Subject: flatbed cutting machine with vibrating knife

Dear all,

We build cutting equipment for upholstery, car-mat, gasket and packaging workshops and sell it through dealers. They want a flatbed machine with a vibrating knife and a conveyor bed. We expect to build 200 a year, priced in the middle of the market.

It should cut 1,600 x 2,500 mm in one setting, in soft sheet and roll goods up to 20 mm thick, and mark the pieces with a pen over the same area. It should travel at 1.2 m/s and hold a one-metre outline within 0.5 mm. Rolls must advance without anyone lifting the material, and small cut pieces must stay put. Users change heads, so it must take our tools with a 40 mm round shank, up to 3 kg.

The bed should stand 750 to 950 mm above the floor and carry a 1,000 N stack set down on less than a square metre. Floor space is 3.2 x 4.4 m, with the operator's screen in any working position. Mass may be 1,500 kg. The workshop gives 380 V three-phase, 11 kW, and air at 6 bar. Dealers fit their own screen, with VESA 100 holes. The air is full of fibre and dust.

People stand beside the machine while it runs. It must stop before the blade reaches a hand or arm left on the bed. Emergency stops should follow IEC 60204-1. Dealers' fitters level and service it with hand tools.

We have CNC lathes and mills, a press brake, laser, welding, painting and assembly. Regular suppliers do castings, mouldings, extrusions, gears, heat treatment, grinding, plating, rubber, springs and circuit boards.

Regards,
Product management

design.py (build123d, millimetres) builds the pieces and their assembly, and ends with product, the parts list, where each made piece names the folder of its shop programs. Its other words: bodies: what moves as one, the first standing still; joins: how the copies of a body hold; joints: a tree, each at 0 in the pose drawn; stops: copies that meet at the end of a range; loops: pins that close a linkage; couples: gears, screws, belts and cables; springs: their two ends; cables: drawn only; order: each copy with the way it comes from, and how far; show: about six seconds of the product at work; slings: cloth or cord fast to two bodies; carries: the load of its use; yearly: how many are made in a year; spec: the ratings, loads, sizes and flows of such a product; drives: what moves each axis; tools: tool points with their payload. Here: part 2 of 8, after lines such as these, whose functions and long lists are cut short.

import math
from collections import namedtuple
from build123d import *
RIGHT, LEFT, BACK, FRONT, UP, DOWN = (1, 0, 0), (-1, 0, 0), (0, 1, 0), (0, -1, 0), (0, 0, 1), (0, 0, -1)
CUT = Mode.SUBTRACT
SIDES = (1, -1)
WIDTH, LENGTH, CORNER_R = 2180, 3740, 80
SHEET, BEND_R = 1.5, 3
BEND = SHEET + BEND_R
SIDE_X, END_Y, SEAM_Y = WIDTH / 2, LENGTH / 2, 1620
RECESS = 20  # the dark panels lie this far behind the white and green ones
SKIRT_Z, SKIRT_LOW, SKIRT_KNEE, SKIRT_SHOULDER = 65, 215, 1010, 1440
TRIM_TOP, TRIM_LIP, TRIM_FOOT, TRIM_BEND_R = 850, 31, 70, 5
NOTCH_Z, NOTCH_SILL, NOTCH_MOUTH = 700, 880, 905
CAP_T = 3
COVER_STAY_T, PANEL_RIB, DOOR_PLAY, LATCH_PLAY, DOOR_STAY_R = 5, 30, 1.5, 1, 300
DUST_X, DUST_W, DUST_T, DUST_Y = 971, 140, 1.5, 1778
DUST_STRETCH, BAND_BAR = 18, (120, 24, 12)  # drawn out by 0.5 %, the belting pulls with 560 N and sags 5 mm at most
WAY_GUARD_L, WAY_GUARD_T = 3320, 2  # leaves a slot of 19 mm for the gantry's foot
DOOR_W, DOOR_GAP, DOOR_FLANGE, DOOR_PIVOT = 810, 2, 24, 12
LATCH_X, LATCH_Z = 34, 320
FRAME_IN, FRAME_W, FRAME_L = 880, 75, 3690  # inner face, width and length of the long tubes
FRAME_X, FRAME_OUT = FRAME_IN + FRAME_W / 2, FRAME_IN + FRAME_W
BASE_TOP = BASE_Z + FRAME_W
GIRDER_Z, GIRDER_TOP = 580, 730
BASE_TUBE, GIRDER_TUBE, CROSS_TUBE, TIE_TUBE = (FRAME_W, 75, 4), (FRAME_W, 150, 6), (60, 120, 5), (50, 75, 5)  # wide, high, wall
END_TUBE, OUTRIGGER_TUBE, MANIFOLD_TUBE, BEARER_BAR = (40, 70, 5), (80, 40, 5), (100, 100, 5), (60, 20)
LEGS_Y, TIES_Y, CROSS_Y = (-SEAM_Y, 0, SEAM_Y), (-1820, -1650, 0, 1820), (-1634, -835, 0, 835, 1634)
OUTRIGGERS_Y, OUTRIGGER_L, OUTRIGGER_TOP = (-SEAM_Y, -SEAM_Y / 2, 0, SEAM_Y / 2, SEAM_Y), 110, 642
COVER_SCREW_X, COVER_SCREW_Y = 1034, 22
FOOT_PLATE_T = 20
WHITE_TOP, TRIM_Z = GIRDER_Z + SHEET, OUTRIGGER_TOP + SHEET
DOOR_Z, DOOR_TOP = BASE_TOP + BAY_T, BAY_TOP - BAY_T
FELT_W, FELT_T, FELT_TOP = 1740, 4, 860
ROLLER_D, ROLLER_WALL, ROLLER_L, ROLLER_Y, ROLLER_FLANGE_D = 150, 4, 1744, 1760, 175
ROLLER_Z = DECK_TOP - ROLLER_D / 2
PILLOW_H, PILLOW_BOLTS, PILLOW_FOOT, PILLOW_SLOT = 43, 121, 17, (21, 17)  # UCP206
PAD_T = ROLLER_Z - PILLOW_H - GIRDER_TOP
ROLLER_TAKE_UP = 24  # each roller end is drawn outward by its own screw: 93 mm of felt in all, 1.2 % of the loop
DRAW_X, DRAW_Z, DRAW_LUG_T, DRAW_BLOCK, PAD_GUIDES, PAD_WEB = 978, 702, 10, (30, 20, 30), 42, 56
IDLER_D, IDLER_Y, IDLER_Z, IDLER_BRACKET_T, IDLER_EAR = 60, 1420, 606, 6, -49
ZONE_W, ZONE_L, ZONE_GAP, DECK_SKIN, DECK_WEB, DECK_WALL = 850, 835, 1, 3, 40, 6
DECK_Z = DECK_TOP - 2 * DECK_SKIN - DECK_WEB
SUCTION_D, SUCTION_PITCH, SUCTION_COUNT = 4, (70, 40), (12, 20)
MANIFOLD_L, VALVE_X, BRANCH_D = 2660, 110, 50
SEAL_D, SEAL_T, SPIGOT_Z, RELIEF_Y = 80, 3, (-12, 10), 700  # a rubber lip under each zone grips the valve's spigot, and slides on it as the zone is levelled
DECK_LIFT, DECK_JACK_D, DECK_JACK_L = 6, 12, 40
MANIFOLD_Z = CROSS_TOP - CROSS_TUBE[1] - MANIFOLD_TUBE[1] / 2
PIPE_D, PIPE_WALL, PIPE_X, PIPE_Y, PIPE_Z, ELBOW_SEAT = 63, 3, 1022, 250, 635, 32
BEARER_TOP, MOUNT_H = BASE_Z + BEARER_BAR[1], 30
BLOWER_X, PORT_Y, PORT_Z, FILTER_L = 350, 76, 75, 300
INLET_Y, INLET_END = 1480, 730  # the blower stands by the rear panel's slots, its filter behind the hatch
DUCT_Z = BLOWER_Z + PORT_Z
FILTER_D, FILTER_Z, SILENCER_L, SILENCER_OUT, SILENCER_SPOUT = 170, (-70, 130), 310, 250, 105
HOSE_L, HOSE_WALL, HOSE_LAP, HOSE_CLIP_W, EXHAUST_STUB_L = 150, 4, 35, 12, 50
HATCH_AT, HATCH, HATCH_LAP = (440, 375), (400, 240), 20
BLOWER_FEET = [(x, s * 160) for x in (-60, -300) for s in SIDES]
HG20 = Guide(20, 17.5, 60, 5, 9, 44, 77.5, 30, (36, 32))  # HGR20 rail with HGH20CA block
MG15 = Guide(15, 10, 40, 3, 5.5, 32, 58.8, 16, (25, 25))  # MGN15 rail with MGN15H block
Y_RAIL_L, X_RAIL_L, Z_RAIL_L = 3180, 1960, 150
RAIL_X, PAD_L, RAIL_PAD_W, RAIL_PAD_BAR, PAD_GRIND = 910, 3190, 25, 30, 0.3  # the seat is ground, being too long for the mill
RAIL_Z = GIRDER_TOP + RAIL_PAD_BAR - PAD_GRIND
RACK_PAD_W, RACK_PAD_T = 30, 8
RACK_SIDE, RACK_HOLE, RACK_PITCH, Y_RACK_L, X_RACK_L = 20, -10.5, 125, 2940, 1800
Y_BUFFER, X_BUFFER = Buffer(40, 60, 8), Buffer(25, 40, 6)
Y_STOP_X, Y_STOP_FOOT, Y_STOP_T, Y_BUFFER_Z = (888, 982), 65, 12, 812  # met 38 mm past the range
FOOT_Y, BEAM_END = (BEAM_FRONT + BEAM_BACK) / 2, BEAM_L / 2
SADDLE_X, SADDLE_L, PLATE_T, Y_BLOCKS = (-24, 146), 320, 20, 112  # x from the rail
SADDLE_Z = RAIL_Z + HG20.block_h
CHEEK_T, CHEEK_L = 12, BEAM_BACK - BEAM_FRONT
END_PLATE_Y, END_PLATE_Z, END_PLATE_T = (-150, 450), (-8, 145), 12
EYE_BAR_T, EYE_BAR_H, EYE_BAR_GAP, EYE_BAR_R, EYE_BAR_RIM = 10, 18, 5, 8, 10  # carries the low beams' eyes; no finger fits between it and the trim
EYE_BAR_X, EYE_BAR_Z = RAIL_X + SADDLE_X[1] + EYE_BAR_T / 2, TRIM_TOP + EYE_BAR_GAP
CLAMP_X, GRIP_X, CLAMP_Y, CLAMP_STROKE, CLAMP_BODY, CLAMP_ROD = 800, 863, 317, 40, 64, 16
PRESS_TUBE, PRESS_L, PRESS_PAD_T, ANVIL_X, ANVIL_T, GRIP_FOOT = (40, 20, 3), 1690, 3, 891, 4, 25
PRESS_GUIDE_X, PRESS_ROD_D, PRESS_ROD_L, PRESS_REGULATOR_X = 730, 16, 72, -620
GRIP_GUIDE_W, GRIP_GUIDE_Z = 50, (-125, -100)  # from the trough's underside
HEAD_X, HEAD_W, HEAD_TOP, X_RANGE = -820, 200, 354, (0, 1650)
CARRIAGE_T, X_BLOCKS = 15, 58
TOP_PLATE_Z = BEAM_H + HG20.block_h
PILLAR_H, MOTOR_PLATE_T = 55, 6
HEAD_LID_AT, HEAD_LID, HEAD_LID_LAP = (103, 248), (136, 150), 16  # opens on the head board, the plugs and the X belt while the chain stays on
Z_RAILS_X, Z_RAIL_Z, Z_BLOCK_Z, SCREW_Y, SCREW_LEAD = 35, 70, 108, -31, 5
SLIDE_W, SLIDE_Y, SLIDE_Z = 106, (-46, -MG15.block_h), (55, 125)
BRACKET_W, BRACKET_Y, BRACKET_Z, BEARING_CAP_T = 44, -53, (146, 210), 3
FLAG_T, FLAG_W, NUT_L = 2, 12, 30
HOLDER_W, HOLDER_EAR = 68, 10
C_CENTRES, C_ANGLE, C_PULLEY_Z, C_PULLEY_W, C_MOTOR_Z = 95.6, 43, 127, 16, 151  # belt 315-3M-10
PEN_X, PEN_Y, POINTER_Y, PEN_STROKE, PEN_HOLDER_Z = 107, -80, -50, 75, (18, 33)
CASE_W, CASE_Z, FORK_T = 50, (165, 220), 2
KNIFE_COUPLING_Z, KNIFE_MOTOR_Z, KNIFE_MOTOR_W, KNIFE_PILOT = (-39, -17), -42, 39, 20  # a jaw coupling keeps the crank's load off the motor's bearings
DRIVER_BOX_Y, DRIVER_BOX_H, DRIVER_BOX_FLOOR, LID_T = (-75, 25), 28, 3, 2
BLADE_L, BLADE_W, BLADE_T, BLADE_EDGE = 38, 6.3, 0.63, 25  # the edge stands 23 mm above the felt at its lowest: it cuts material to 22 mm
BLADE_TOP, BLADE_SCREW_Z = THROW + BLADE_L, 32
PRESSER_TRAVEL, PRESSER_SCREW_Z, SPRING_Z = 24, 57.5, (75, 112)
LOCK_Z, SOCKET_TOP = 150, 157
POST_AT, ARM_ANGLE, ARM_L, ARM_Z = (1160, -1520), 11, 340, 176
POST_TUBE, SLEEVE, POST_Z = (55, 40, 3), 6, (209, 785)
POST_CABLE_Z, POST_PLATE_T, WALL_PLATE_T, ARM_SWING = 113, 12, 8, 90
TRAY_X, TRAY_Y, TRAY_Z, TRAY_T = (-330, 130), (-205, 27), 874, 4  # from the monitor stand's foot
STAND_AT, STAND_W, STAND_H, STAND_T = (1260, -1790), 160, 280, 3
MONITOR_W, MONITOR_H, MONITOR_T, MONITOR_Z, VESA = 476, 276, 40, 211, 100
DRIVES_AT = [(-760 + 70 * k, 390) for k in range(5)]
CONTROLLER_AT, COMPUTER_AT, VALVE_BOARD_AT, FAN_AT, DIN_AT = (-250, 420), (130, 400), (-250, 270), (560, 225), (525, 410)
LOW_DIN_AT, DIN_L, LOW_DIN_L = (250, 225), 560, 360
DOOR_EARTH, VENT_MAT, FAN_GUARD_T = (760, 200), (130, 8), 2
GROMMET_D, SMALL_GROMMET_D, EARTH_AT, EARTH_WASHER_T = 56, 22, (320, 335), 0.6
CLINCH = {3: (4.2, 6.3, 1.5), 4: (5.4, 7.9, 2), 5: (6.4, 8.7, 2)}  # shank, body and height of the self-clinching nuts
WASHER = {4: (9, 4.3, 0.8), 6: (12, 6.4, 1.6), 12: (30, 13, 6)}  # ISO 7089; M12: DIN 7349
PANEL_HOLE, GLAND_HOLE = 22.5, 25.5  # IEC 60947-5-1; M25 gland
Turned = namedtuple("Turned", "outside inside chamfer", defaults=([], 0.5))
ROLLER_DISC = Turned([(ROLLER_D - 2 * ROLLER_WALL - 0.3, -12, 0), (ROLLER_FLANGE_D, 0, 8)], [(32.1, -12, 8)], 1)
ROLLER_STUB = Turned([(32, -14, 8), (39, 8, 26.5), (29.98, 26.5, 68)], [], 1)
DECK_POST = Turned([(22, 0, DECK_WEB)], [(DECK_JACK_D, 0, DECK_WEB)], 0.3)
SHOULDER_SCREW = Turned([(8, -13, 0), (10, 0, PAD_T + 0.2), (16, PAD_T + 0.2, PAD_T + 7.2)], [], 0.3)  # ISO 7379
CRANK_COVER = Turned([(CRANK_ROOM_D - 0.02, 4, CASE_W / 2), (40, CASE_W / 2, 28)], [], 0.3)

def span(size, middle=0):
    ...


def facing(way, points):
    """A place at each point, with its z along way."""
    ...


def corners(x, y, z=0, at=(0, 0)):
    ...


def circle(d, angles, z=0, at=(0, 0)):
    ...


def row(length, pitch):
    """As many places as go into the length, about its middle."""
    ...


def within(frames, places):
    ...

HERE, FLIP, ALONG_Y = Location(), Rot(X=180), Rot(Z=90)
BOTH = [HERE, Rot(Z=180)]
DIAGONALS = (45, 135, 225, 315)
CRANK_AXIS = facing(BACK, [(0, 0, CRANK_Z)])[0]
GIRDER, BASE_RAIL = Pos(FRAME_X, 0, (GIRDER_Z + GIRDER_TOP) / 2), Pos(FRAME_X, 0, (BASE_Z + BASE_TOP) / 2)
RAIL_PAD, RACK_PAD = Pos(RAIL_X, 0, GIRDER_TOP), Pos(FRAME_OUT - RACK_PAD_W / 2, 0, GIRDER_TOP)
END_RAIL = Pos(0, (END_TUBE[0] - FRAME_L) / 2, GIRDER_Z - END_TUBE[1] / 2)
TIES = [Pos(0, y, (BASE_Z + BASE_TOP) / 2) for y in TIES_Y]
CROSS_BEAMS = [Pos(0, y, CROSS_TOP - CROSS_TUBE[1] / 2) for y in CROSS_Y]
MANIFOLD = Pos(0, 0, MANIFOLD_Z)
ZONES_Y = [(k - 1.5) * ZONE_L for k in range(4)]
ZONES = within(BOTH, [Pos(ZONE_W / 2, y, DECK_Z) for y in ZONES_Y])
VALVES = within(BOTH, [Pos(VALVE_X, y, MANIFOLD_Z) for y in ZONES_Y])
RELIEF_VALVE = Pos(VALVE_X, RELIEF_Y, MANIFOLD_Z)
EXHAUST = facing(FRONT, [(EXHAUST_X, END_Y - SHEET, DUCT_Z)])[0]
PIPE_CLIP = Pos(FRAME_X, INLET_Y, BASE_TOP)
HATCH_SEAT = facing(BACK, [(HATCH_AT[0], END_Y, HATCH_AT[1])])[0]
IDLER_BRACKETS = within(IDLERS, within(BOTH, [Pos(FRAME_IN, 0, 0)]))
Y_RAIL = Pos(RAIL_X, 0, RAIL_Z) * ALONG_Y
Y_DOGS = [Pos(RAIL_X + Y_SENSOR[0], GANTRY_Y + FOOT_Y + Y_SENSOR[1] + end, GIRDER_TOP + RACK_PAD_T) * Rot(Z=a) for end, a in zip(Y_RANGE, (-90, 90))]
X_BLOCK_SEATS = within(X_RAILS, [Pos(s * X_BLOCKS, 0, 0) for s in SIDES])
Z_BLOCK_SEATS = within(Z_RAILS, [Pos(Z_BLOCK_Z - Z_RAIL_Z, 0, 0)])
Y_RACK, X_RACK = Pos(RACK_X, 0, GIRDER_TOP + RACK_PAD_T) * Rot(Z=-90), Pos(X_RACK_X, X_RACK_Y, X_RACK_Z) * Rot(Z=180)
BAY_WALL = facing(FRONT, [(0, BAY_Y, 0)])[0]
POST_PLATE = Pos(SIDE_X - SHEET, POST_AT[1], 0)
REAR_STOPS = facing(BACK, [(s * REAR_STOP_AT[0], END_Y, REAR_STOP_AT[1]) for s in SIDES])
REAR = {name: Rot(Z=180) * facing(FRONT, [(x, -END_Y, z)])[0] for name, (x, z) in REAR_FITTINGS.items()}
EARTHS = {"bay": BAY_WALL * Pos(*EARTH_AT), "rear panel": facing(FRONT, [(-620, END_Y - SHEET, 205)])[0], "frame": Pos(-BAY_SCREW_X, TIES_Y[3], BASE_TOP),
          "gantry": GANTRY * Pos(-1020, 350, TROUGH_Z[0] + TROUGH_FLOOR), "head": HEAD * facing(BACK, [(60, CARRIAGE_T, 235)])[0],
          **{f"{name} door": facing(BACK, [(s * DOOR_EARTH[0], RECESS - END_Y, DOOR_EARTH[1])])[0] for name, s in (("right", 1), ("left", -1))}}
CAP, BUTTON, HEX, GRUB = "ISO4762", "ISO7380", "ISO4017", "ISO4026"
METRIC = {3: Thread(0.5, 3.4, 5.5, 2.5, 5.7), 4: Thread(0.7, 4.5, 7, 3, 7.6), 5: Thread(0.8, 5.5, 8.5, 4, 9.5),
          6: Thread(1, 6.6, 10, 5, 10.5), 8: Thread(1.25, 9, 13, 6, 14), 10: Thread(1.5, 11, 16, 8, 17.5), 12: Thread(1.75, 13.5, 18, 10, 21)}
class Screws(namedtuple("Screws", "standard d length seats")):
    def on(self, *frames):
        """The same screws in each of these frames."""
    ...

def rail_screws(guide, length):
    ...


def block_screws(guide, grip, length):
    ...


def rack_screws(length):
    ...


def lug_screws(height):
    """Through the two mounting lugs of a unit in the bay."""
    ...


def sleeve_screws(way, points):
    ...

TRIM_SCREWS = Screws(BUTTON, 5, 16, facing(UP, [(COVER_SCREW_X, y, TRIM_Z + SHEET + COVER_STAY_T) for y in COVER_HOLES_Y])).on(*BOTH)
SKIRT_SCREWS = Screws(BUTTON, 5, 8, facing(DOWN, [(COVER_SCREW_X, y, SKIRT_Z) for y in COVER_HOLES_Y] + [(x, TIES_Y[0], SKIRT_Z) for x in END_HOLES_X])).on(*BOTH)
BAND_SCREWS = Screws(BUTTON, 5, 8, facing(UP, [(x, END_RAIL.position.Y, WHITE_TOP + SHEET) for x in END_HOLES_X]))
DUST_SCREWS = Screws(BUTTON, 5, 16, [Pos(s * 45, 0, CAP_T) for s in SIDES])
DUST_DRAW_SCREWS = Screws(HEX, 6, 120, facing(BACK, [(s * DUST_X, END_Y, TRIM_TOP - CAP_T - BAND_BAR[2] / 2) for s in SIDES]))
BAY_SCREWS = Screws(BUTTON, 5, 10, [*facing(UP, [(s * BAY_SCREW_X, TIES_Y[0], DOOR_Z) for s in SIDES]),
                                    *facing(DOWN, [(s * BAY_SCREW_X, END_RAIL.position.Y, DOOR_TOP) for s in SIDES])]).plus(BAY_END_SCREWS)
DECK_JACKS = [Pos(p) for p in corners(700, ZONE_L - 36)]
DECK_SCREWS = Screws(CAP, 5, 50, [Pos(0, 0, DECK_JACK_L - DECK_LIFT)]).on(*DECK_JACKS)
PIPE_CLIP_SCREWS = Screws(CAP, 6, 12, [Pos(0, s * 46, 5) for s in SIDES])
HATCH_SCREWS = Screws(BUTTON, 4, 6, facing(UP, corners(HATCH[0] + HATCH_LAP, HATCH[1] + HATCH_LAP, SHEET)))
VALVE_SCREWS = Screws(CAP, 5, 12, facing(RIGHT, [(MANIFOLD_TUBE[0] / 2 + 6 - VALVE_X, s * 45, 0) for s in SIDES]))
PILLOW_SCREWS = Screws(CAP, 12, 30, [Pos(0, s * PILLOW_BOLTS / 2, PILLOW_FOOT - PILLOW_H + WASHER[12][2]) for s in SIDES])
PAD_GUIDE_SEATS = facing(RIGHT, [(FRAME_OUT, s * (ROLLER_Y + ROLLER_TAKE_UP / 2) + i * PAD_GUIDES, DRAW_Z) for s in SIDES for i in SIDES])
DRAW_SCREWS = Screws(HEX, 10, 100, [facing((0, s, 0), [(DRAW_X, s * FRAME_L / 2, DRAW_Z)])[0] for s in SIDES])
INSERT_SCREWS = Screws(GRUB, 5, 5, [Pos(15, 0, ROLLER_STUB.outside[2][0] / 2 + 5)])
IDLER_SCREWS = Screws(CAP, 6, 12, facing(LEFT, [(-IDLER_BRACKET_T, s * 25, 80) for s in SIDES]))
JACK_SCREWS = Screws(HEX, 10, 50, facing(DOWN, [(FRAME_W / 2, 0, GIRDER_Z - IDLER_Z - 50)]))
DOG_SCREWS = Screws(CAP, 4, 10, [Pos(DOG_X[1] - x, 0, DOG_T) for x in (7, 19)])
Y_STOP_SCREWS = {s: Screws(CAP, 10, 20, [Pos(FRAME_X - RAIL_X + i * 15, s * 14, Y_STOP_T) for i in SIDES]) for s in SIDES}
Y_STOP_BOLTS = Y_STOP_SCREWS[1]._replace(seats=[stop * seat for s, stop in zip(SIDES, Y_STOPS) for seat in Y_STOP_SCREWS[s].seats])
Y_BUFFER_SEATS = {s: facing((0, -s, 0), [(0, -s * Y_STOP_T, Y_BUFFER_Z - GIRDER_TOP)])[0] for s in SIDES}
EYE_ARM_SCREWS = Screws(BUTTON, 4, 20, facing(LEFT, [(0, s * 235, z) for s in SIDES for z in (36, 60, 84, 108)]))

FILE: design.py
EYE_BAR_SEAT = facing(RIGHT, [(CHEEK_T / 2, 0, EYE_BAR_Z + EYE_BAR_H / 2 - SADDLE_Z - PLATE_T)])[0]
EYE_BAR_SCREWS = EYE_ARM_SCREWS._replace(seats=[EYE_BAR_SEAT * Pos(s * 36, 0, EYE_BAR_T) for s in SIDES])
EYE_BAR_DOWELS = [EYE_BAR_SEAT * Pos(s * 50, 0, 0) for s in SIDES]
CHAIN_BRACKET_SCREWS = Screws(CAP, 5, 20, facing(LEFT, [(-BEAM_END - END_PLATE_T, y, z) for y, z, _ in corners(30, 36, at=(222, 24))]))
CLAMP_SCREWS = Screws(CAP, 5, 70, facing(DOWN, circle(48, (45, 225), -CLAMP_BODY)))
PRESS_SCREWS = Screws(CAP, 8, 12, facing(DOWN, [(s * x, 0, PRESS_TUBE[1] / 2 - PRESS_TUBE[2]) for x in (CLAMP_X, PRESS_GUIDE_X) for s in SIDES]))
PRESS_GUIDE_SCREWS = Screws(CAP, 4, 12, facing(DOWN, circle(38, DIAGONALS, -6)))
GRIP_GUIDE_SCREWS = Screws(BUTTON, 5, 12, facing(RIGHT, [(0, s * 18, sum(GRIP_GUIDE_Z) / 2) for s in SIDES]))
REGULATOR_SCREWS = Screws(BUTTON, 4, 8, facing(DOWN, [(s * 34, 0, -2) for s in SIDES]))
ANVIL_SCREWS = Screws(CAP, 5, 10, facing(DOWN, [(16, s * 25, -ANVIL_T) for s in SIDES]))
TOP_PLATE_SCREWS = block_screws(HG20, PLATE_T, 25).on(*X_BLOCK_SEATS[2:])
CARRIAGE_SCREWS = block_screws(HG20, 7, 12).on(*X_BLOCK_SEATS[:2])
CORNER_SCREWS = Screws(CAP, 6, 20, facing(FRONT, [(x, 7, TOP_PLATE_Z + PLATE_T / 2) for x in (-84, -28, 28, 84)]))
PILLARS = [Pos(p) for p in corners(46, 80, -PILLAR_H)]
PILLAR_SCREWS = Screws(CAP, 6, 70, [Pos(0, 0, PILLAR_H + MOTOR_PLATE_T + WASHER[6][2])]).on(*PILLARS)
HEAD_COVER_SCREWS = Screws(BUTTON, 4, 8, [seat for s in SIDES for seat in facing((s, 0, 0), [(s * HEAD_W / 2, y, TOP_PLATE_Z + 8) for y in (62, 150)])])
HEAD_LID_SCREWS = Screws(BUTTON, 4, 6, facing(UP, corners(HEAD_LID[0] + HEAD_LID_LAP, HEAD_LID[1] + HEAD_LID_LAP, SHEET)))
HOOD_SCREWS = Screws(BUTTON, 3, 8, [seat for s in SIDES for seat in facing((s, 0, 0), [(s * HEAD_W / 2, CARRIAGE_T / 2, z) for z in (180, 342)])])
BRACKET_SCREWS = Screws(CAP, 5, 25, facing(BACK, [(x, CARRIAGE_T, z) for x, z, _ in corners(32, 36, at=(0, 180))]))
BEARING_CAP_SCREWS = Screws(BUTTON, 3, 8, facing(DOWN, corners(30, 24, BRACKET_Z[0] - BEARING_CAP_T, (0, SCREW_Y))))
SLIDE_SCREWS = block_screws(MG15, 22, 25).on(*Z_BLOCK_SEATS)
BALL_NUT_SCREWS = Screws(CAP, 4, 16, facing(UP, circle(32, (30, 150, 210, 330), SLIDE_Z[1] + 8)))
FLAG_SCREWS = Screws(BUTTON, 3, 8, [Pos(x, y, SLIDE_Z[1] + FLAG_T) for x, y in ((-34, -25), (-40, -42))])
COUPLING_SCREWS = Screws(GRUB, 4, 6, facing(FRONT, [(0, -10, z) for z in (4, 21)]))
HOLDER_SCREWS = Screws(CAP, 5, 20, facing(FRONT, [(s * 47.5, SLIDE_Y[0] - HOLDER_EAR, z) for s in SIDES for z in (65, Z_BLOCK_Z)]))
HOLDER_CAP_SCREWS = Screws(BUTTON, 4, 10, facing(DOWN, corners(54, 54, SLIDE_Z[0] - BEARING_CAP_T)))
C_BRACKET_SCREWS = Screws(CAP, 4, 35, [Pos(34, y, C_MOTOR_Z + WASHER[4][2]) for y in (-23, -35)])
SOCKET_PULLEY_SCREWS = Screws(GRUB, 4, 4, facing(RIGHT, [(26.5, 0, C_PULLEY_W / 2)]))
LOCK_SCREWS = Screws(CAP, 5, 10, facing(RIGHT, [(28.5, 0, LOCK_Z)]))
FORK_SCREWS = Screws(BUTTON, 3, 8, facing(DOWN, corners(42, 42, CASE_Z[0] - FORK_T)))
KNIFE_MOTOR_SCREWS = Screws(CAP, 3, 25, facing(DOWN, corners(32, 32, KNIFE_MOTOR_Z - 3))).on(CRANK_AXIS)
CRANK_COVER_SCREWS = Screws(BUTTON, 3, 8, facing(UP, circle(33, DIAGONALS, CRANK_COVER.outside[1][2]))).on(CRANK_AXIS)
CRANK_SCREWS = Screws(GRUB, 3, 4, facing(LEFT, [(-6.5, 0, KNIFE_COUPLING_Z[1] - 3.5), (-6, 0, KNIFE_COUPLING_Z[0] + 3.5)]))
DRIVER_BOX_SCREWS = Screws(CAP, 3, 8, [Pos(s * 17, 0, CASE_Z[1] + DRIVER_BOX_FLOOR) for s in SIDES])
LID_SCREWS = Screws(BUTTON, 3, 8, facing(UP, corners(38, 91, CASE_Z[1] + DRIVER_BOX_H + LID_T, (0, sum(DRIVER_BOX_Y) / 2))))
BLADE_SCREWS = Screws(GRUB, 3, 5, facing(FRONT, [(0, -5 - BLADE_T / 2, BLADE_SCREW_Z)]))
PRESSER_SCREWS = Screws(CAP, 3, 6, facing(RIGHT, [(15, 0, PRESSER_SCREW_Z)]))
PEN_CYLINDER_SCREWS = Screws(CAP, 4, 25, facing(FRONT, [(0, -17, z) for z in (75, 120)]))
PEN_HOLDER_SCREWS = Screws(CAP, 4, 16, facing(DOWN, [(s * 7, -9, PEN_HOLDER_Z[0] + 5) for s in SIDES]))
PEN_SCREWS = Screws(CAP, 4, 8, facing(RIGHT, [(14, y, sum(PEN_HOLDER_Z) / 2) for y in (PEN_Y, POINTER_Y)]))
WALL_SCREWS = Screws(CAP, 8, 20, facing(RIGHT, [(SIDE_X + WALL_PLATE_T, y, z) for y, z, _ in corners(104, 50, at=(POST_AT[1], POST_CABLE_Z))]))
ARM_SCREWS = sleeve_screws(UP, [(s * 13, y, ARM_Z + POST_TUBE[1] / 2 + SLEEVE) for y in (-70, 70 - ARM_L) for s in SIDES])
POST_SCREWS = sleeve_screws(FRONT, [(s * 13, -POST_TUBE[1] / 2 - SLEEVE, z) for z in (231, 740, 772) for s in SIDES])
TRAY_SCREWS = Screws(CAP, 5, 12, facing(DOWN, corners(104, 40, TRAY_Z - TRAY_T - 5)))
MONITOR_SCREWS = Screws(BUTTON, 4, 10, facing(BACK, [(x, STAND_T, z) for x, z, _ in corners(VESA, VESA, at=(0, MONITOR_Z))]))  # VESA 100
TOUCH_SCREWS = Screws(BUTTON, 3, 8, facing(UP, corners(194, 130, 4)))
AIR_SCREWS = Screws(BUTTON, 4, 8, [Pos(s * 45, 0, 2) for s in SIDES])
DIN_SCREWS = Screws(BUTTON, 4, 6, [Pos(x, 0, 1) for x in (-268, 18, 268)])
LOW_DIN_SCREWS = Screws(BUTTON, 4, 6, [Pos(x, 0, 1) for x in span(LOW_DIN_L - 24)])
EARTH_SCREWS = Screws(CAP, 5, 8, [Pos(0, 0, EARTH_WASHER_T)]).on(*EARTHS.values())
FAN_SCREWS = Screws(CAP, 4, 35, facing(UP, corners(105, 105, 25 + FAN_GUARD_T)))
BAY_UNITS = {"Y drive": ((50, 160, 170), DRIVES_AT[:2]), "X drive": ((40, 160, 150), DRIVES_AT[2:3]), "Head drive": ((40, 160, 130), DRIVES_AT[3:]),
             "Controller": ((240, 110, 40), [CONTROLLER_AT]), "Computer": ((200, 140, 55), [COMPUTER_AT])}
DIN_UNITS = {"Terminal strip": (150, 50, 45), "Power supply": (85, 125, 128), "Safety relay": (22.5, 100, 115), "Contactor": (45, 80, 90), "Breaker": (72, 85, 72),
             "Branch breaker": (18, 85, 72), "Overload trip": (45, 90, 85), "Fuse block": (60, 80, 60), "Beam relay": (22.5, 100, 115), "Blower relay": (16, 80, 70)}
UNIT_SCREWS = Screws(BUTTON, 4, 6, [BAY_WALL * Pos(*at) * seat for size, spots in BAY_UNITS.values() for at in spots for seat in lug_screws(size[1]).seats])
BACK_WALL_SCREWS = [UNIT_SCREWS, DIN_SCREWS.on(BAY_WALL * Pos(*DIN_AT)), LOW_DIN_SCREWS.on(BAY_WALL * Pos(*LOW_DIN_AT)), FAN_SCREWS.on(BAY_WALL * Pos(*FAN_AT))]


def pulley_screws(servo, width):
    return Screws(GRUB, 4, 4, facing(LEFT, [(-servo.shaft / 2 - 4, 0, width / 2)]))


def both_ends(screws):
    """Screws through the right end plate, and their mirror images through the left one."""
    spots = [seat.position for seat in screws.seats]
    return screws._replace(seats=[seat for s in SIDES for seat in facing((s, 0, 0), [(s * (BEAM_END + p.X), p.Y, p.Z) for p in spots])])


# ---------------------------------------------------------------- features
def block(x, y, z, mode=Mode.ADD):
    with Locations((sum(x) / 2, sum(y) / 2, sum(z) / 2)):
        Box(abs(x[1] - x[0]), abs(y[1] - y[0]), abs(z[1] - z[0]), mode=mode)


def slab(x, y, z, radius, mode=Mode.ADD, plane=Plane.XY):
    """A block whose corners are rounded as seen along the plane's z."""
    with BuildSketch(plane.offset(min(z)), mode=Mode.PRIVATE) as outline:
        with Locations((sum(x) / 2, sum(y) / 2)):
            RectangleRounded(abs(x[1] - x[0]), abs(y[1] - y[0]), radius)
    extrude(outline.sketch, amount=abs(z[1] - z[0]), dir=plane.z_dir, mode=mode)


def prism(points, z, mode=Mode.ADD, plane=Plane.XY, radius=0):
    """An outline extruded along the plane's z. A third number rounds that corner; radius rounds the others."""
    with BuildSketch(plane.offset(min(z)), mode=Mode.PRIVATE) as outline:
        Polygon(*[p[:2] for p in points], align=None)
        for x, y, r in ((*p, radius)[:3] for p in points):
            if r:
                fillet(outline.vertices().sort_by_distance((x, y, 0))[0], r)
    extrude(outline.sketch, amount=abs(z[1] - z[0]), dir=plane.z_dir, mode=mode)


def boss(d, z, places=(HERE,), mode=Mode.ADD):
    """A cylinder between two heights at each place."""
    with Locations(*places), Locations((0, 0, sum(z) / 2)):
        Cylinder(d / 2, abs(z[1] - z[0]), mode=mode)


def bore(d, z, places=(HERE,)):
    boss(d, z, places, CUT)


def hexagon(flats, z, mode=Mode.ADD):
    prism([p[:2] for p in circle(flats / math.cos(math.pi / 6), range(0, 360, 60))], z, mode)


def clearance(screws, sunk=0):
    """Clearance holes, counterbored so far above the seat."""
    bore(METRIC[screws.d].clearance, (-screws.length, 0), screws.seats)
    if sunk:
        bore(METRIC[screws.d].head + 1, (0, sunk), screws.seats)


def tapped(screws, past=None):
    """Tapped holes that go three and a half pitches past the screws' tips."""
    bore(screws.d, (-screws.length - (3.5 * METRIC[screws.d].pitch if past is None else past), 0), screws.seats)


def slots(screws, length, width, turn=0):
    """Slots under the screws' seats, along their x or turned from it."""
    for seat in screws.seats:
        with BuildSketch(Plane(seat), mode=Mode.PRIVATE) as outline:
            SlotOverall(length, width, rotation=turn)
        extrude(outline.sketch, amount=-screws.length, mode=CUT)


def clinch_holes(screws):
    bore(CLINCH[screws.d][0], (-screws.length, 0), screws.seats)


def flange(a, b, out, up, height, t=SHEET, r=BEND_R):
    """A square bend and its leg. a to b: where the sheet's outer face ends, running out; the leg rises up."""
    a, b, out = Vector(a), Vector(b), Vector(out)
    with BuildSketch(Plane(a, x_dir=out, z_dir=out.cross(Vector(up))), mode=Mode.PRIVATE) as section:
        with Locations((0, r + t)):
            Circle(r + t)
            Circle(r, mode=CUT)
        Rectangle(r + t, r + t, align=Align.MIN, mode=Mode.INTERSECT)
        with Locations((r, r + t)):
            Rectangle(t, height - r - t, align=Align.MIN)
    extrude(section.sketch, amount=(b - a).length, dir=(b - a).normalized())


def tube_corner(wall):
    return 1.5 * wall


def box_tube(size, length, plane):
    """Rectangular hollow section along the plane's z, about the origin."""
    wide, high, wall = size
    slab(span(wide), span(high), span(length), tube_corner(wall), plane=plane)
    slab(span(wide - 2 * wall), span(high - 2 * wall), span(length), tube_corner(wall) - wall, CUT, plane)


def spun(points, mode=Mode.ADD):
    with BuildSketch(Plane.XZ, mode=Mode.PRIVATE) as section:
        Polygon(*points, align=None)
    revolve(section.sketch, Axis.Z, mode=mode)


def contour(steps, lead, metal):
    """(r, z) along turned steps, with a lead-in chamfer on ends and shoulders. metal: -1 if it lies inside the line, 1 if outside."""
    points = []
    for k, (d, z0, z1) in enumerate(steps):
        before, after = (not 0 <= n < len(steps) or (steps[n][0] - d) * metal > 6 * lead for n in (k - 1, k + 1))
        points += [(d / 2 + metal * lead, z0), (d / 2, z0 + lead)] if before else [(d / 2, z0)]
        points += [(d / 2, z1 - lead), (d / 2 + metal * lead, z1)] if after else [(d / 2, z1)]
    return points


def bore_contour(shape):
    """A piece whose holes are all under 12.5 has them as drill, reamer or tap leave them."""
    if max(d for d, _, _ in shape.inside) < 12.5:
        return [(d / 2, z) for d, *ends in shape.inside for z in ends]
    return contour(shape.inside, shape.chamfer, 1)


def turned(shape):
    outer = contour(shape.outside, shape.chamfer, -1)
    spun([(0, outer[0][1]), *outer, (0, outer[-1][1])])
    if shape.inside:
        inner = bore_contour(shape)
        spun([(0, inner[0][1]), *inner, (0, inner[-1][1])], CUT)


def plain_turned(shape):
    with BuildPart() as piece:
        turned(shape)
    return piece.part


def plain_ring(outer, inner, z):
    with BuildPart() as ring:
        boss(outer, z)
        bore(inner, z)
    return ring.part


def side_slot(z, length, width, floor):
    """A slot along a shaft, on its +x side."""
    with BuildSketch(Plane.YZ.offset(floor), mode=Mode.PRIVATE) as outline:
        with Locations((0, z)):
            SlotOverall(length, width, rotation=90)
    extrude(outline.sketch, amount=20, mode=CUT)


ACROSS = facing(RIGHT, [(0, 0, 0)])


# ---------------------------------------------------------------- frame
def make_base_rail():
    with BuildPart() as rail:
        box_tube(BASE_TUBE, FRAME_L, Plane.XZ)
        bore(22, (-FRAME_W, 0), [(0, y) for y in LEGS_Y])  # the feet's studs
        tapped(PIPE_CLIP_SCREWS.on(PIPE_CLIP).seen_from(BASE_RAIL))
    return rail.part


def make_side_beam():
    with BuildPart() as beam:
        box_tube(GIRDER_TUBE, FRAME_L, Plane.XZ)
        bore(PIPE_D + 2, span(FRAME_W), facing(RIGHT, [(0, PIPE_Y, PIPE_Z - GIRDER.position.Z)]))
        tapped(IDLER_SCREWS.on(*IDLER_BRACKETS).seen_from(GIRDER))
        tapped(Y_STOP_BOLTS.seen_from(GIRDER))
        bore(SHOULDER_SCREW.outside[0][0], SHOULDER_SCREW.outside[0][1:], within([GIRDER.inverse()], PAD_GUIDE_SEATS))
    return beam.part


def make_leg():
    with BuildPart() as leg:
        box_tube(GIRDER_TUBE, GIRDER_Z - BASE_TOP, Plane.XY)
        bore(6.6, (-FRAME_W, 0), ACROSS)  # weld vent
    return leg.part


def make_tie():
    with BuildPart() as tie:
        box_tube(TIE_TUBE, 2 * FRAME_IN, Plane.YZ)
        tapped(SKIRT_SCREWS.seen_from(TIES[0]))
        tapped(BAY_SCREWS.seen_from(TIES[0]))
    return tie.part


def make_cross_beam():
    with BuildPart() as beam:
        box_tube(CROSS_TUBE, 2 * FRAME_IN, Plane.YZ)
        tapped(DECK_SCREWS.on(*ZONES).seen_from(CROSS_BEAMS[2]))
    return beam.part


def make_way_guard():
    """Roofs the gap beside the deck and walls off the cross beams' ends: the gantry's foot passes one smooth face."""
    t, r, x = WAY_GUARD_T, 4, FRAME_IN + WAY_GUARD_T
    with BuildPart() as guard:
        block((FRAME_IN, x), span(WAY_GUARD_L), (GIRDER_TOP - 2, TRIM_TOP - t - r))
        flange(*((x, y, TRIM_TOP - t - r) for y in span(WAY_GUARD_L)), UP, LEFT, x - ZONE_W - 2, t, r)
    return guard.part


def make_end_rail():
    with BuildPart() as rail:
        box_tube(END_TUBE, 2 * FRAME_OUT, Plane.YZ)
        tapped(BAND_SCREWS.seen_from(END_RAIL))
        tapped(BAY_SCREWS.seen_from(END_RAIL))
    return rail.part


def make_outrigger():
    with BuildPart() as arm:
        box_tube(OUTRIGGER_TUBE, OUTRIGGER_L, Plane.YZ)
        bore(TRIM_SCREWS.d, (0, OUTRIGGER_TUBE[1]), [(COVER_SCREW_X - FRAME_OUT - OUTRIGGER_L / 2, s * COVER_SCREW_Y) for s in SIDES])
    return arm.part


def make_bearer():
    with BuildPart() as bearer:
        Box(2 * FRAME_IN, *BEARER_BAR)
        bore(8, span(BEARER_BAR[1]), [(BLOWER_X + x, 0) for x, _ in BLOWER_FEET[::2]])
    return bearer.part


def make_foot_plate():
    with BuildPart() as plate:
        slab(span(56), span(120), (-FOOT_PLATE_T, 0), 6)
        bore(20, (-FOOT_PLATE_T, 0))
    return plate.part


def make_rail_pad():
    with BuildPart() as pad:
        block(span(RAIL_PAD_W), span(PAD_L), (0, RAIL_Z - GIRDER_TOP))
        tapped(rail_screws(HG20, Y_RAIL_L).on(Y_RAIL).seen_from(RAIL_PAD))
    return pad.part

def make_rack_pad():
    with BuildPart() as pad:
        block(span(RACK_PAD_W), span(PAD_L), (0, RACK_PAD_T))
        tapped(rack_screws(Y_RACK_L).on(Y_RACK).seen_from(RACK_PAD))
        tapped(DOG_SCREWS.on(*Y_DOGS).seen_from(RACK_PAD))
    return pad.part


def make_bearing_pad():
    """The take-up slide under a pillow block. Its web runs on two shoulder screws in the side beam."""
    knee = FRAME_W / 2 - PAD_T
    with BuildPart() as pad:
        block((-25, knee), span(165), (-PILLOW_H - PAD_T, -PILLOW_H))
        flange(*((knee, y, -PILLOW_H) for y in span(165)), RIGHT, DOWN, PAD_WEB, PAD_T, PAD_T)
        with BuildSketch(Plane.YZ.offset(FRAME_W / 2)):
            with Locations(*[(s * PAD_GUIDES, DRAW_Z - ROLLER_Z) for s in SIDES]):
                SlotCenterToCenter(ROLLER_TAKE_UP + 2, SHOULDER_SCREW.outside[1][0] + 0.5)
        extrude(amount=PAD_T, mode=CUT)
        tapped(PILLOW_SCREWS)
    return pad.part


def make_draw_block():
    with BuildPart() as draw_nut:
        Box(*DRAW_BLOCK)
        bore(DRAW_SCREWS.d, span(DRAW_BLOCK[1]), facing(BACK, [(0, 0, 0)]))
    return draw_nut.part


def make_draw_lug():
    web, low, under, out, top = FRAME_OUT + PAD_T + 2, TRIM_Z + 4.5, GIRDER_TOP + PAD_T - PAD_WEB - 3, DRAW_X + 17, DRAW_Z + 16
    with BuildPart() as lug:
        prism([(FRAME_OUT, low), (out, low, 5), (out, top, 5), (web, top, 5), (web, under, 2), (FRAME_OUT, under)], span(DRAW_LUG_T), plane=Plane.XZ)
        bore(METRIC[DRAW_SCREWS.d].clearance, span(DRAW_LUG_T), facing(BACK, [(DRAW_X, 0, DRAW_Z)]))
    return lug.part


def y_stop(way):
    """An angle that holds the buffer in the saddle's way. The corner cap bears on its back with the dust band's pull."""
    t, high, foot = Y_STOP_T, TRIM_TOP - GIRDER_TOP, Y_STOP_FOOT - Y_STOP_T
    with BuildPart() as angle:
        prism([(way * y, z) for y, z in ((-t, 0), (foot, 0), (foot, t), (0, t), (0, high), (-t, high))], [x - RAIL_X for x in Y_STOP_X], plane=Plane.YZ)
        bore(Y_BUFFER.stud, (-t, 0), [Y_BUFFER_SEATS[way]])
        clearance(Y_STOP_SCREWS[way])
    return angle.part


def make_y_stop():
    return y_stop(1)


def make_mirrored_y_stop():
    return y_stop(-1)


POST_STUB_L = SIDE_X - SHEET - POST_PLATE_T - FRAME_OUT


def make_post_stub():
    with BuildPart() as stub:
        box_tube(BASE_TUBE, POST_STUB_L, Plane.YZ)
        bore(SMALL_GROMMET_D, (0, FRAME_W))  # cable way
    return stub.part


def make_post_plate():
    with BuildPart() as plate:
        slab(span(130), span(84, POST_CABLE_Z), (-POST_PLATE_T, 0), 6, plane=Plane.YZ)
        bore(30, (-POST_PLATE_T, 0), facing(RIGHT, [(0, 0, POST_CABLE_Z)]))
        tapped(WALL_SCREWS.seen_from(POST_PLATE))
    return plate.part


def make_levelling_foot():
    with BuildPart() as foot:
        spun([(0, 0), (45, 0), (45, 8), (18, 20), (10, 20), (10, 109), (9, 110), (0, 110)])
        hexagon(24, (20, 30))
    return foot.part


# ---------------------------------------------------------------- vacuum deck and suction
ZONE_X, ZONE_Y = ZONE_W - ZONE_GAP, ZONE_L - ZONE_GAP


def make_deck_floor():
    with BuildPart() as floor:
        block(span(ZONE_X), span(ZONE_Y), (0, DECK_SKIN))
        bore(BRANCH_D + 4, (0, DECK_SKIN), [(VALVE_X - ZONE_W / 2, 0)])
        bore(DECK_JACK_D + 1, (0, DECK_SKIN), DECK_JACKS)
    return floor.part


def make_deck_side():
    with BuildPart() as wall:
        block(span(DECK_WALL), span(ZONE_Y - 2 * DECK_WALL), (0, DECK_WEB))
    return wall.part


def make_deck_end():
    with BuildPart() as wall:
        block(span(ZONE_X), span(DECK_WALL), (0, DECK_WEB))
    return wall.part


def make_deck_rib():
    with BuildPart() as rib:
        block(span(DECK_SKIN), span(ZONE_L - 40), (0, DECK_WEB))
        bore(24, span(DECK_SKIN), facing(RIGHT, [(0, y, DECK_WEB / 2) for y in row(ZONE_L - 80, 100)]))  # air passes from bay to bay
    return rib.part


def make_deck_post():
    return plain_turned(DECK_POST)


def make_deck_jack():
    with BuildPart() as jack:
        turned(Turned([(DECK_JACK_D, 0, DECK_JACK_L)], [(METRIC[DECK_SCREWS.d].clearance, 0, DECK_JACK_L)]))
        hexagon(6, (DECK_JACK_L - 8, DECK_JACK_L), CUT)
    return jack.part


def make_deck_plate():
    with BuildPart() as plate:
        with BuildSketch():
            Rectangle(ZONE_X, ZONE_Y)
            with GridLocations(*SUCTION_PITCH, *SUCTION_COUNT):
                Circle(SUCTION_D / 2, mode=CUT)
        extrude(amount=DECK_SKIN)
        bore(DECK_JACK_D + 1, (0, DECK_SKIN), DECK_JACKS)  # the jacks are set and locked through these
    return plate.part


def make_manifold():
    with BuildPart() as duct:
        box_tube(MANIFOLD_TUBE, MANIFOLD_L, Plane.XZ)
        bore(BRANCH_D, span(MANIFOLD_TUBE[0]), facing(RIGHT, [(0, y, 0) for y in ZONES_Y]))
        bore(PIPE_D + 0.2, (0, MANIFOLD_TUBE[0]), facing(RIGHT, [(0, PIPE_Y, PIPE_Z - MANIFOLD_Z)]))
        bore(BRANCH_D, (0, MANIFOLD_TUBE[0]), facing(RIGHT, [(0, RELIEF_Y, 0)]))
        tapped(VALVE_SCREWS.on(*VALVES, RELIEF_VALVE).seen_from(MANIFOLD))
    return duct.part


def make_manifold_cap():
    with BuildPart() as cap:
        slab(span(MANIFOLD_TUBE[0] - 2), span(MANIFOLD_TUBE[1] - 2), (0, CAP_T), 4)
    return cap.part


def make_zone_valve():
    wall, top = MANIFOLD_TUBE[0] / 2 - VALVE_X, DECK_Z - MANIFOLD_Z
    seat, mouth = (top + z for z in SPIGOT_Z)
    with BuildPart() as valve:
        spun([(0, -38), (34, -38), (34, seat), (BRANCH_D / 2, seat), (BRANCH_D / 2, mouth - 4), (BRANCH_D / 2 - 1.2, mouth), (0, mouth)])
        boss(60, (wall, 0), ACROSS)
        slab(span(106), span(70), (wall, wall + 6), 10, plane=Plane.YZ)
        slab(span(44), span(44), (0, 85), 5, plane=Plane.YZ)  # solenoid
        bore(46, (-28, mouth))
        bore(44, (wall, 0), ACROSS)
        clearance(VALVE_SCREWS)
    return valve.part


def make_valve_seal():
    return plain_ring(SEAL_D, BRANCH_D - 2, (0, SEAL_T))


def make_relief_valve():
    wall = MANIFOLD_TUBE[0] / 2 - VALVE_X
    with BuildPart() as valve:  # lets cooling air into the blower when every zone is shut
        slab(span(106), span(70), (wall, wall + 6), 10, plane=Plane.YZ)
        boss(62, (wall, wall + 90), ACROSS)
        boss(24, (wall, wall + 110), ACROSS)
        clearance(VALVE_SCREWS)
    return valve.part


def pipe(length):
    return plain_ring(PIPE_D, PIPE_D - 2 * PIPE_WALL, (0, length))


def make_cross_pipe():
    return pipe(PIPE_X - ELBOW_SEAT - 40)


def make_drop_pipe():
    return pipe(PIPE_Z - DUCT_Z - 2 * ELBOW_SEAT)


def make_side_pipe():
    return pipe(INLET_Y - PIPE_Y - 2 * ELBOW_SEAT)


def make_inlet_pipe():
    return pipe(PIPE_X - ELBOW_SEAT - INLET_END)


def make_pipe_clip():
    axis = facing(RIGHT, [(0, 0, DUCT_Z - BASE_TOP)])
    with BuildPart() as clip:
        slab(span(24), span(110), (0, 5), 6)
        block(span(24), span(40), (0, DUCT_Z - BASE_TOP))
        boss(PIPE_D + 9, span(24), axis)
        bore(PIPE_D + 0.2, span(24), axis)
        clearance(PIPE_CLIP_SCREWS)
    return clip.part


def make_blower_hose():
    return plain_ring(PIPE_D + 2 * HOSE_WALL, PIPE_D - 0.4, (0, HOSE_L))


def make_hose_clip():
    d = PIPE_D + 2 * HOSE_WALL - 0.6  # as drawn tight
    with BuildPart() as clip:
        boss(d + 2, span(HOSE_CLIP_W))
        block(span(22), (d / 2, d / 2 + 10), span(HOSE_CLIP_W))  # worm
        bore(d, span(HOSE_CLIP_W))
    return clip.part


def make_exhaust_stub():
    return pipe(EXHAUST_STUB_L)


def make_pipe_elbow():
    mouths = [*facing(LEFT, [(0, 0, 0)]), FLIP]
    with BuildPart() as elbow:
        Sphere(38)
        boss(73, (0, ELBOW_SEAT + 30), mouths)
        Sphere(30, mode=CUT)
        bore(PIPE_D - 2 * PIPE_WALL, (0, ELBOW_SEAT), mouths)
        bore(PIPE_D + 0.2, (ELBOW_SEAT, ELBOW_SEAT + 30), mouths)
    return elbow.part


def make_blower():
    axis, ports = facing(RIGHT, [(0, 0, 222)]), facing(RIGHT, [(0, s * PORT_Y, PORT_Z) for s in SIDES])
    with BuildPart() as blower:
        boss(430, (-490, -350), axis)  # side channel
        fillet(blower.edges().filter_by(GeomType.CIRCLE), 45)
        boss(190, (-350, -60), axis)  # motor
        with Locations(*axis), Locations((0, 0, -215)), PolarLocations(98, 9, -10, 225):
            Box(20, 5, 270)
        boss(215, (-80, -5), axis)  # fan cowl
        block((-260, -140), span(110), (300, 375))  # terminal box
        boss(120, (-400, 0), ports)
        block((-380, -20), span(200), (0, 40))
        slab((-330, -30), span(360), (0, 5), 15)
        bore(PIPE_D, (-380, 0), ports)
        bore(9, (0, 5), BLOWER_FEET)
    return blower.part


def make_air_filter():
    upright, (low, high) = facing(BACK, [(0, 0, FILTER_L / 2)]), FILTER_Z
    with BuildPart() as pot:  # its cartridge lifts out under the lid
        turned(Turned([(PIPE_D, -20, 0), (76, 0, 30), (PIPE_D, 30, FILTER_L)]))
        boss(FILTER_D, FILTER_Z, upright)
        bore(FILTER_D - 4, (low + 2, high), upright)
        bore(55, (-20, FILTER_L))
    return pot.part


def make_filter_lid():
    with BuildPart() as lid:
        boss(FILTER_D + 6, (-12, 4))
        with PolarLocations(FILTER_D / 2 + 4, 3):  # toggle clips
            Box(8, 16, 36, align=(Align.CENTER, Align.CENTER, Align.MAX))
        bore(FILTER_D, (-36, 0))
        slab(span(70), span(14), (4, 22), 5)
    return lid.part


def make_silencer():
    spout = facing(RIGHT, [(0, 0, SILENCER_OUT)])
    with BuildPart() as silencer:
        turned(Turned([(PIPE_D, -20, 0), (76, 0, 20), (115, 20, SILENCER_L)]))
        boss(PIPE_D, (0, SILENCER_SPOUT), spout)
        bore(57, (-20, SILENCER_L - 10))
        bore(55, (0, SILENCER_SPOUT), spout)
    return silencer.part


def make_rubber_mount():
    with BuildPart() as mount:
        boss(40, (0, MOUNT_H))
        boss(8, (-12, MOUNT_H + 16))
    return mount.part


# ---------------------------------------------------------------- conveyor
def make_roller_tube():
    return plain_ring(ROLLER_D, ROLLER_D - 2 * ROLLER_WALL, span(ROLLER_L))  # drawn tube, too long to skim on the lathe


def make_roller_disc():
    return plain_turned(ROLLER_DISC)


def make_roller_stub():
    return plain_turned(ROLLER_STUB)


def make_pillow_block():
    with BuildPart() as housing:
        slab(span(48), span(165), (-PILLOW_H, PILLOW_FOOT - PILLOW_H), 12)
        prism([(-44, PILLOW_FOOT - PILLOW_H), (44, PILLOW_FOOT - PILLOW_H), (36, 10), (-36, 10)], span(18), plane=Plane.YZ)
        boss(80, span(22), ACROSS)
        bore(40.1, span(22), ACROSS)
        slots(PILLOW_SCREWS, *PILLOW_SLOT, turn=90)
    return housing.part


def make_pillow_insert():
    with BuildPart() as ring:
        boss(40, span(38), ACROSS)
        bore(30, span(38), ACROSS)
        tapped(INSERT_SCREWS)
    return ring.part


def make_shoulder_screw():
    top = SHOULDER_SCREW.outside[-1][2]
    with BuildPart() as fastener:
        turned(SHOULDER_SCREW)
        hexagon(5, (top - 4, top), CUT)
    return fastener.part


def make_idler_shell():
    with BuildPart() as shell:
        boss(IDLER_D, span(FELT_W + 2))
        bore(IDLER_D - 6, span(FELT_W - 40))
        bore(20.1, span(FELT_W + 2))
    return shell.part


def make_idler_axle():
    with BuildPart() as axle:
        boss(20, span(2 * FRAME_IN - 0.4))
    return axle.part


def make_idler_bracket():
    t, r = IDLER_BRACKET_T, 8
    with BuildPart() as bracket:
        block((-t, 0), span(90), (IDLER_EAR + t + r, 115))
        flange((-t, -45, IDLER_EAR + t + r), (-t, 45, IDLER_EAR + t + r), DOWN, RIGHT, 62, t, r)
        bore(20.2, (-t, 0), ACROSS)
        slots(IDLER_SCREWS, 30, METRIC[IDLER_SCREWS.d].clearance, turn=90)  # take-up
        tapped(JACK_SCREWS)
    return bracket.part


def band_round(wheels, thickness, z, plane=Plane.XY):
    """A closed band on wheels (x, y, r), listed counter-clockwise."""
    with BuildSketch(plane.offset(z[0]), mode=Mode.PRIVATE) as section:
        for more, mode in ((thickness, Mode.ADD), (0, CUT)):
            runs = []
            for (x0, y0, r0), (x1, y1, r1) in zip(wheels, wheels[1:] + wheels[:1]):
                out = math.degrees(math.atan2(y1 - y0, x1 - x0) - math.acos((r0 - r1) / math.hypot(x1 - x0, y1 - y0)))
                runs.append([Vector(circle(2 * (r + more), [out], at=(x, y))[0]) for x, y, r in ((x0, y0, r0), (x1, y1, r1))])
            with BuildLine():
                for (a, b), (c, _) in zip(runs, runs[1:] + runs[:1]):
                    Line(a, b)
                    TangentArc(b, c, tangent=b - a)
            make_face(mode=mode)
    extrude(section.sketch, amount=z[1] - z[0], dir=plane.z_dir)


def make_felt():
    low, high = (IDLER_Z - ROLLER_Z, IDLER_D / 2), (0, ROLLER_D / 2)
    with BuildPart() as felt:
        band_round([(-IDLER_Y, *low), (IDLER_Y, *low), (ROLLER_Y, *high), (-ROLLER_Y, *high)], FELT_T, span(FELT_W), Plane.YZ)
    return felt.part


# ---------------------------------------------------------------- covers: drawn at the front or right, about the table's middle
def end_wall(inset, z):
    """Sheet across the end, rolled round both corners as far as the seams."""
    slab(span(WIDTH - 2 * inset), span(LENGTH - 2 * inset), z, CORNER_R - inset)
    inset += SHEET
    slab(span(WIDTH - 2 * inset), span(LENGTH - 2 * inset), z, CORNER_R - inset, CUT)
    block(span(WIDTH), (-SEAM_Y, END_Y), z, CUT)


def end_flange(inset, z, way, width, half=SIDE_X - CORNER_R - 5):
    """Turns the wall's edge at z inward, between reliefs."""
    y, root = inset - END_Y, z - way * BEND
    block(span(2 * (half + 2)), (y, y + SHEET), (root, z), CUT)
    flange((-half, y, root), (half, y, root), (0, 0, way), BACK, width)


def leg_flanges(inset, z, way, width):
    start, root = CORNER_R + 5 - END_Y, z - way * BEND
    for s in SIDES:
        x = s * (SIDE_X - inset)
        block((x, x - s * SHEET), (start - 2, -SEAM_Y), (root, z), CUT)
        flange((x, start, root), (x, -SEAM_Y, root), (0, 0, way), (-s, 0, 0), width)


def end_panel():
    end_wall(0, (SKIRT_Z, WHITE_TOP))
    end_flange(0, SKIRT_Z, -1, 65)
    end_flange(0, WHITE_TOP, 1, RECESS + 4)
    block(span(2 * FRAME_IN - 40), (RECESS - END_Y, 60 - END_Y), (GIRDER_Z, WHITE_TOP))
    leg_flanges(0, SKIRT_Z, -1, TRIM_FOOT)
    leg_flanges(0, WHITE_TOP, 1, RECESS + 4)
    clearance(SKIRT_SCREWS)
    clearance(BAND_SCREWS)


def make_front_panel():
    with BuildPart() as panel:
        end_panel()
        block(span(2 * DOOR_W), (-END_Y, SHEET - END_Y), (DOOR_Z, DOOR_TOP), CUT)
    return panel.part


def make_rear_panel():
    with BuildPart() as panel:
        end_panel()
        with BuildSketch(Plane.XZ.offset(END_Y)):  # room air for the blower's motor
            with Locations((220, LATCH_Z)), GridLocations(200, 24, 4, 12):
                SlotOverall(160, 8)
        extrude(amount=-SHEET, mode=CUT)
        slab(span(HATCH[0]), span(HATCH[1]), (-SHEET, 0), 12, CUT, Plane(BOTH[1] * HATCH_SEAT))
        clinch_holes(HATCH_SCREWS.on(BOTH[1] * HATCH_SEAT))
        bore(PIPE_D - 2 * PIPE_WALL, (-SHEET, 0), [BOTH[1] * EXHAUST])  # the blower's hot air leaves the machine here
        for name, place in REAR.items():
            bore(GLAND_HOLE if name == "Mains gland" else PANEL_HOLE, (-SHEET, 0), [BOTH[1] * place])
        clinch_holes(EARTH_SCREWS.on(BOTH[1]))
    return panel.part


def make_filter_hatch():
    with BuildPart() as hatch:
        slab(*(span(size + 2 * HATCH_LAP) for size in HATCH), (0, SHEET), 10)
        clearance(HATCH_SCREWS)
    return hatch.part


def make_corner_ledge():
    reach = CORNER_R - SHEET
    with BuildPart() as ledge:
        prism([(-4.5, reach), (reach, reach, reach), (reach, -4.5), (56, -4.5), (56, 56, 56), (-4.5, 56)], (0, SHEET))
    return ledge.part


def make_end_band():
    with BuildPart() as band:
        end_wall(RECESS, (WHITE_TOP, TRIM_Z))
        end_flange(RECESS, WHITE_TOP, -1, 40, FRAME_IN - 20)
        leg_flanges(RECESS, TRIM_Z, 1, TRIM_FOOT - RECESS)
        clearance(BAND_SCREWS)
        clearance(TRIM_SCREWS)
    return band.part


def surround():
    end_wall(0, (TRIM_Z, TRIM_TOP))
    prism([(-NOTCH_SILL, NOTCH_Z), (NOTCH_SILL, NOTCH_Z), (NOTCH_MOUTH, TRIM_TOP), (-NOTCH_MOUTH, TRIM_TOP)], (END_Y - SHEET, END_Y), CUT, Plane.XZ)
    end_flange(0, NOTCH_Z, 1, TRIM_LIP, NOTCH_SILL - 4)
    end_flange(0, TRIM_Z, -1, TRIM_LIP)
    for s in SIDES:  # round the side beams' ends
        block((s * (FRAME_IN - 2), s * (FRAME_OUT + 2)), span(FRAME_L + 4), (TRIM_Z, TRIM_Z + SHEET), CUT)
    leg_flanges(0, TRIM_Z, -1, TRIM_FOOT)
    clearance(TRIM_SCREWS)


def make_surround():
    with BuildPart() as trim:
        surround()
    return trim.part


def make_rear_surround():
    with BuildPart() as trim:
        surround()
        bore(25, (-SHEET, 0), facing(FRONT, [(s * DRAW_X, -END_Y, DRAW_Z) for s in SIDES]))  # the running felt is tensioned and tracked through these
        bore(PANEL_HOLE, (-SHEET, 0), within(BOTH[1:], REAR_STOPS))
        clearance(DUST_DRAW_SCREWS.on(BOTH[1]))
    return trim.part


def make_corner_cap():
    x, y = SIDE_X - SHEET, SHEET - END_Y
    with BuildPart() as cap:
        prism([(NOTCH_MOUTH, y), (x, y, CORNER_R - SHEET), (x, -SEAM_Y), (NOTCH_MOUTH, -SEAM_Y)], span(CAP_T))
        slots(DUST_SCREWS.on(Pos(DUST_X, DUST_STRETCH / 2 - DUST_Y, 0)), DUST_STRETCH + 16, METRIC[DUST_SCREWS.d].clearance, turn=90)  # under the band
        bore(11, span(CAP_T), [(COVER_SCREW_X, -SEAM_Y - COVER_SCREW_Y)])  # the driver's way in, under the dust band
    return cap.part


def elbow_notch():
    block(span(84, PIPE_X), span(100, PIPE_Y), (OUTRIGGER_TOP, TRIM_Z + SHEET), CUT)


def make_side_cover():
    low, high = TRIM_Z + SHEET + TRIM_BEND_R, TRIM_TOP - SHEET - TRIM_BEND_R
    with BuildPart() as cover:
        block((SIDE_X - SHEET, SIDE_X), span(2 * SEAM_Y), (low, high))
        flange((SIDE_X, -SEAM_Y, high), (SIDE_X, SEAM_Y, high), UP, LEFT, TRIM_LIP, r=TRIM_BEND_R)
        flange((SIDE_X, -SEAM_Y, low), (SIDE_X, SEAM_Y, low), DOWN, LEFT, TRIM_FOOT, r=TRIM_BEND_R)
        elbow_notch()
        clearance(TRIM_SCREWS)
    return cover.part


def make_cover_stay():
    t, x, low = COVER_STAY_T, SIDE_X - SHEET, TRIM_Z + SHEET + 2 * COVER_STAY_T
    with BuildPart() as stay:  # backs the green covers against someone leaning on them
        block((x - t, x), span(OUTRIGGER_TUBE[0]), (low, TRIM_TOP - 15))
        flange(*((x, y, low) for y in span(OUTRIGGER_TUBE[0])), DOWN, LEFT, TRIM_FOOT - SHEET, t, t)
        clearance(TRIM_SCREWS)
    return stay.part


def make_panel_rib():
    with BuildPart() as rib:  # behind each gusset of the chain tray
        prism([(0, 175), (8, 175), (PANEL_RIB, 280), (PANEL_RIB, 430), (8, 598), (0, 598)], span(CAP_T), plane=Plane.XZ)
    return rib.part
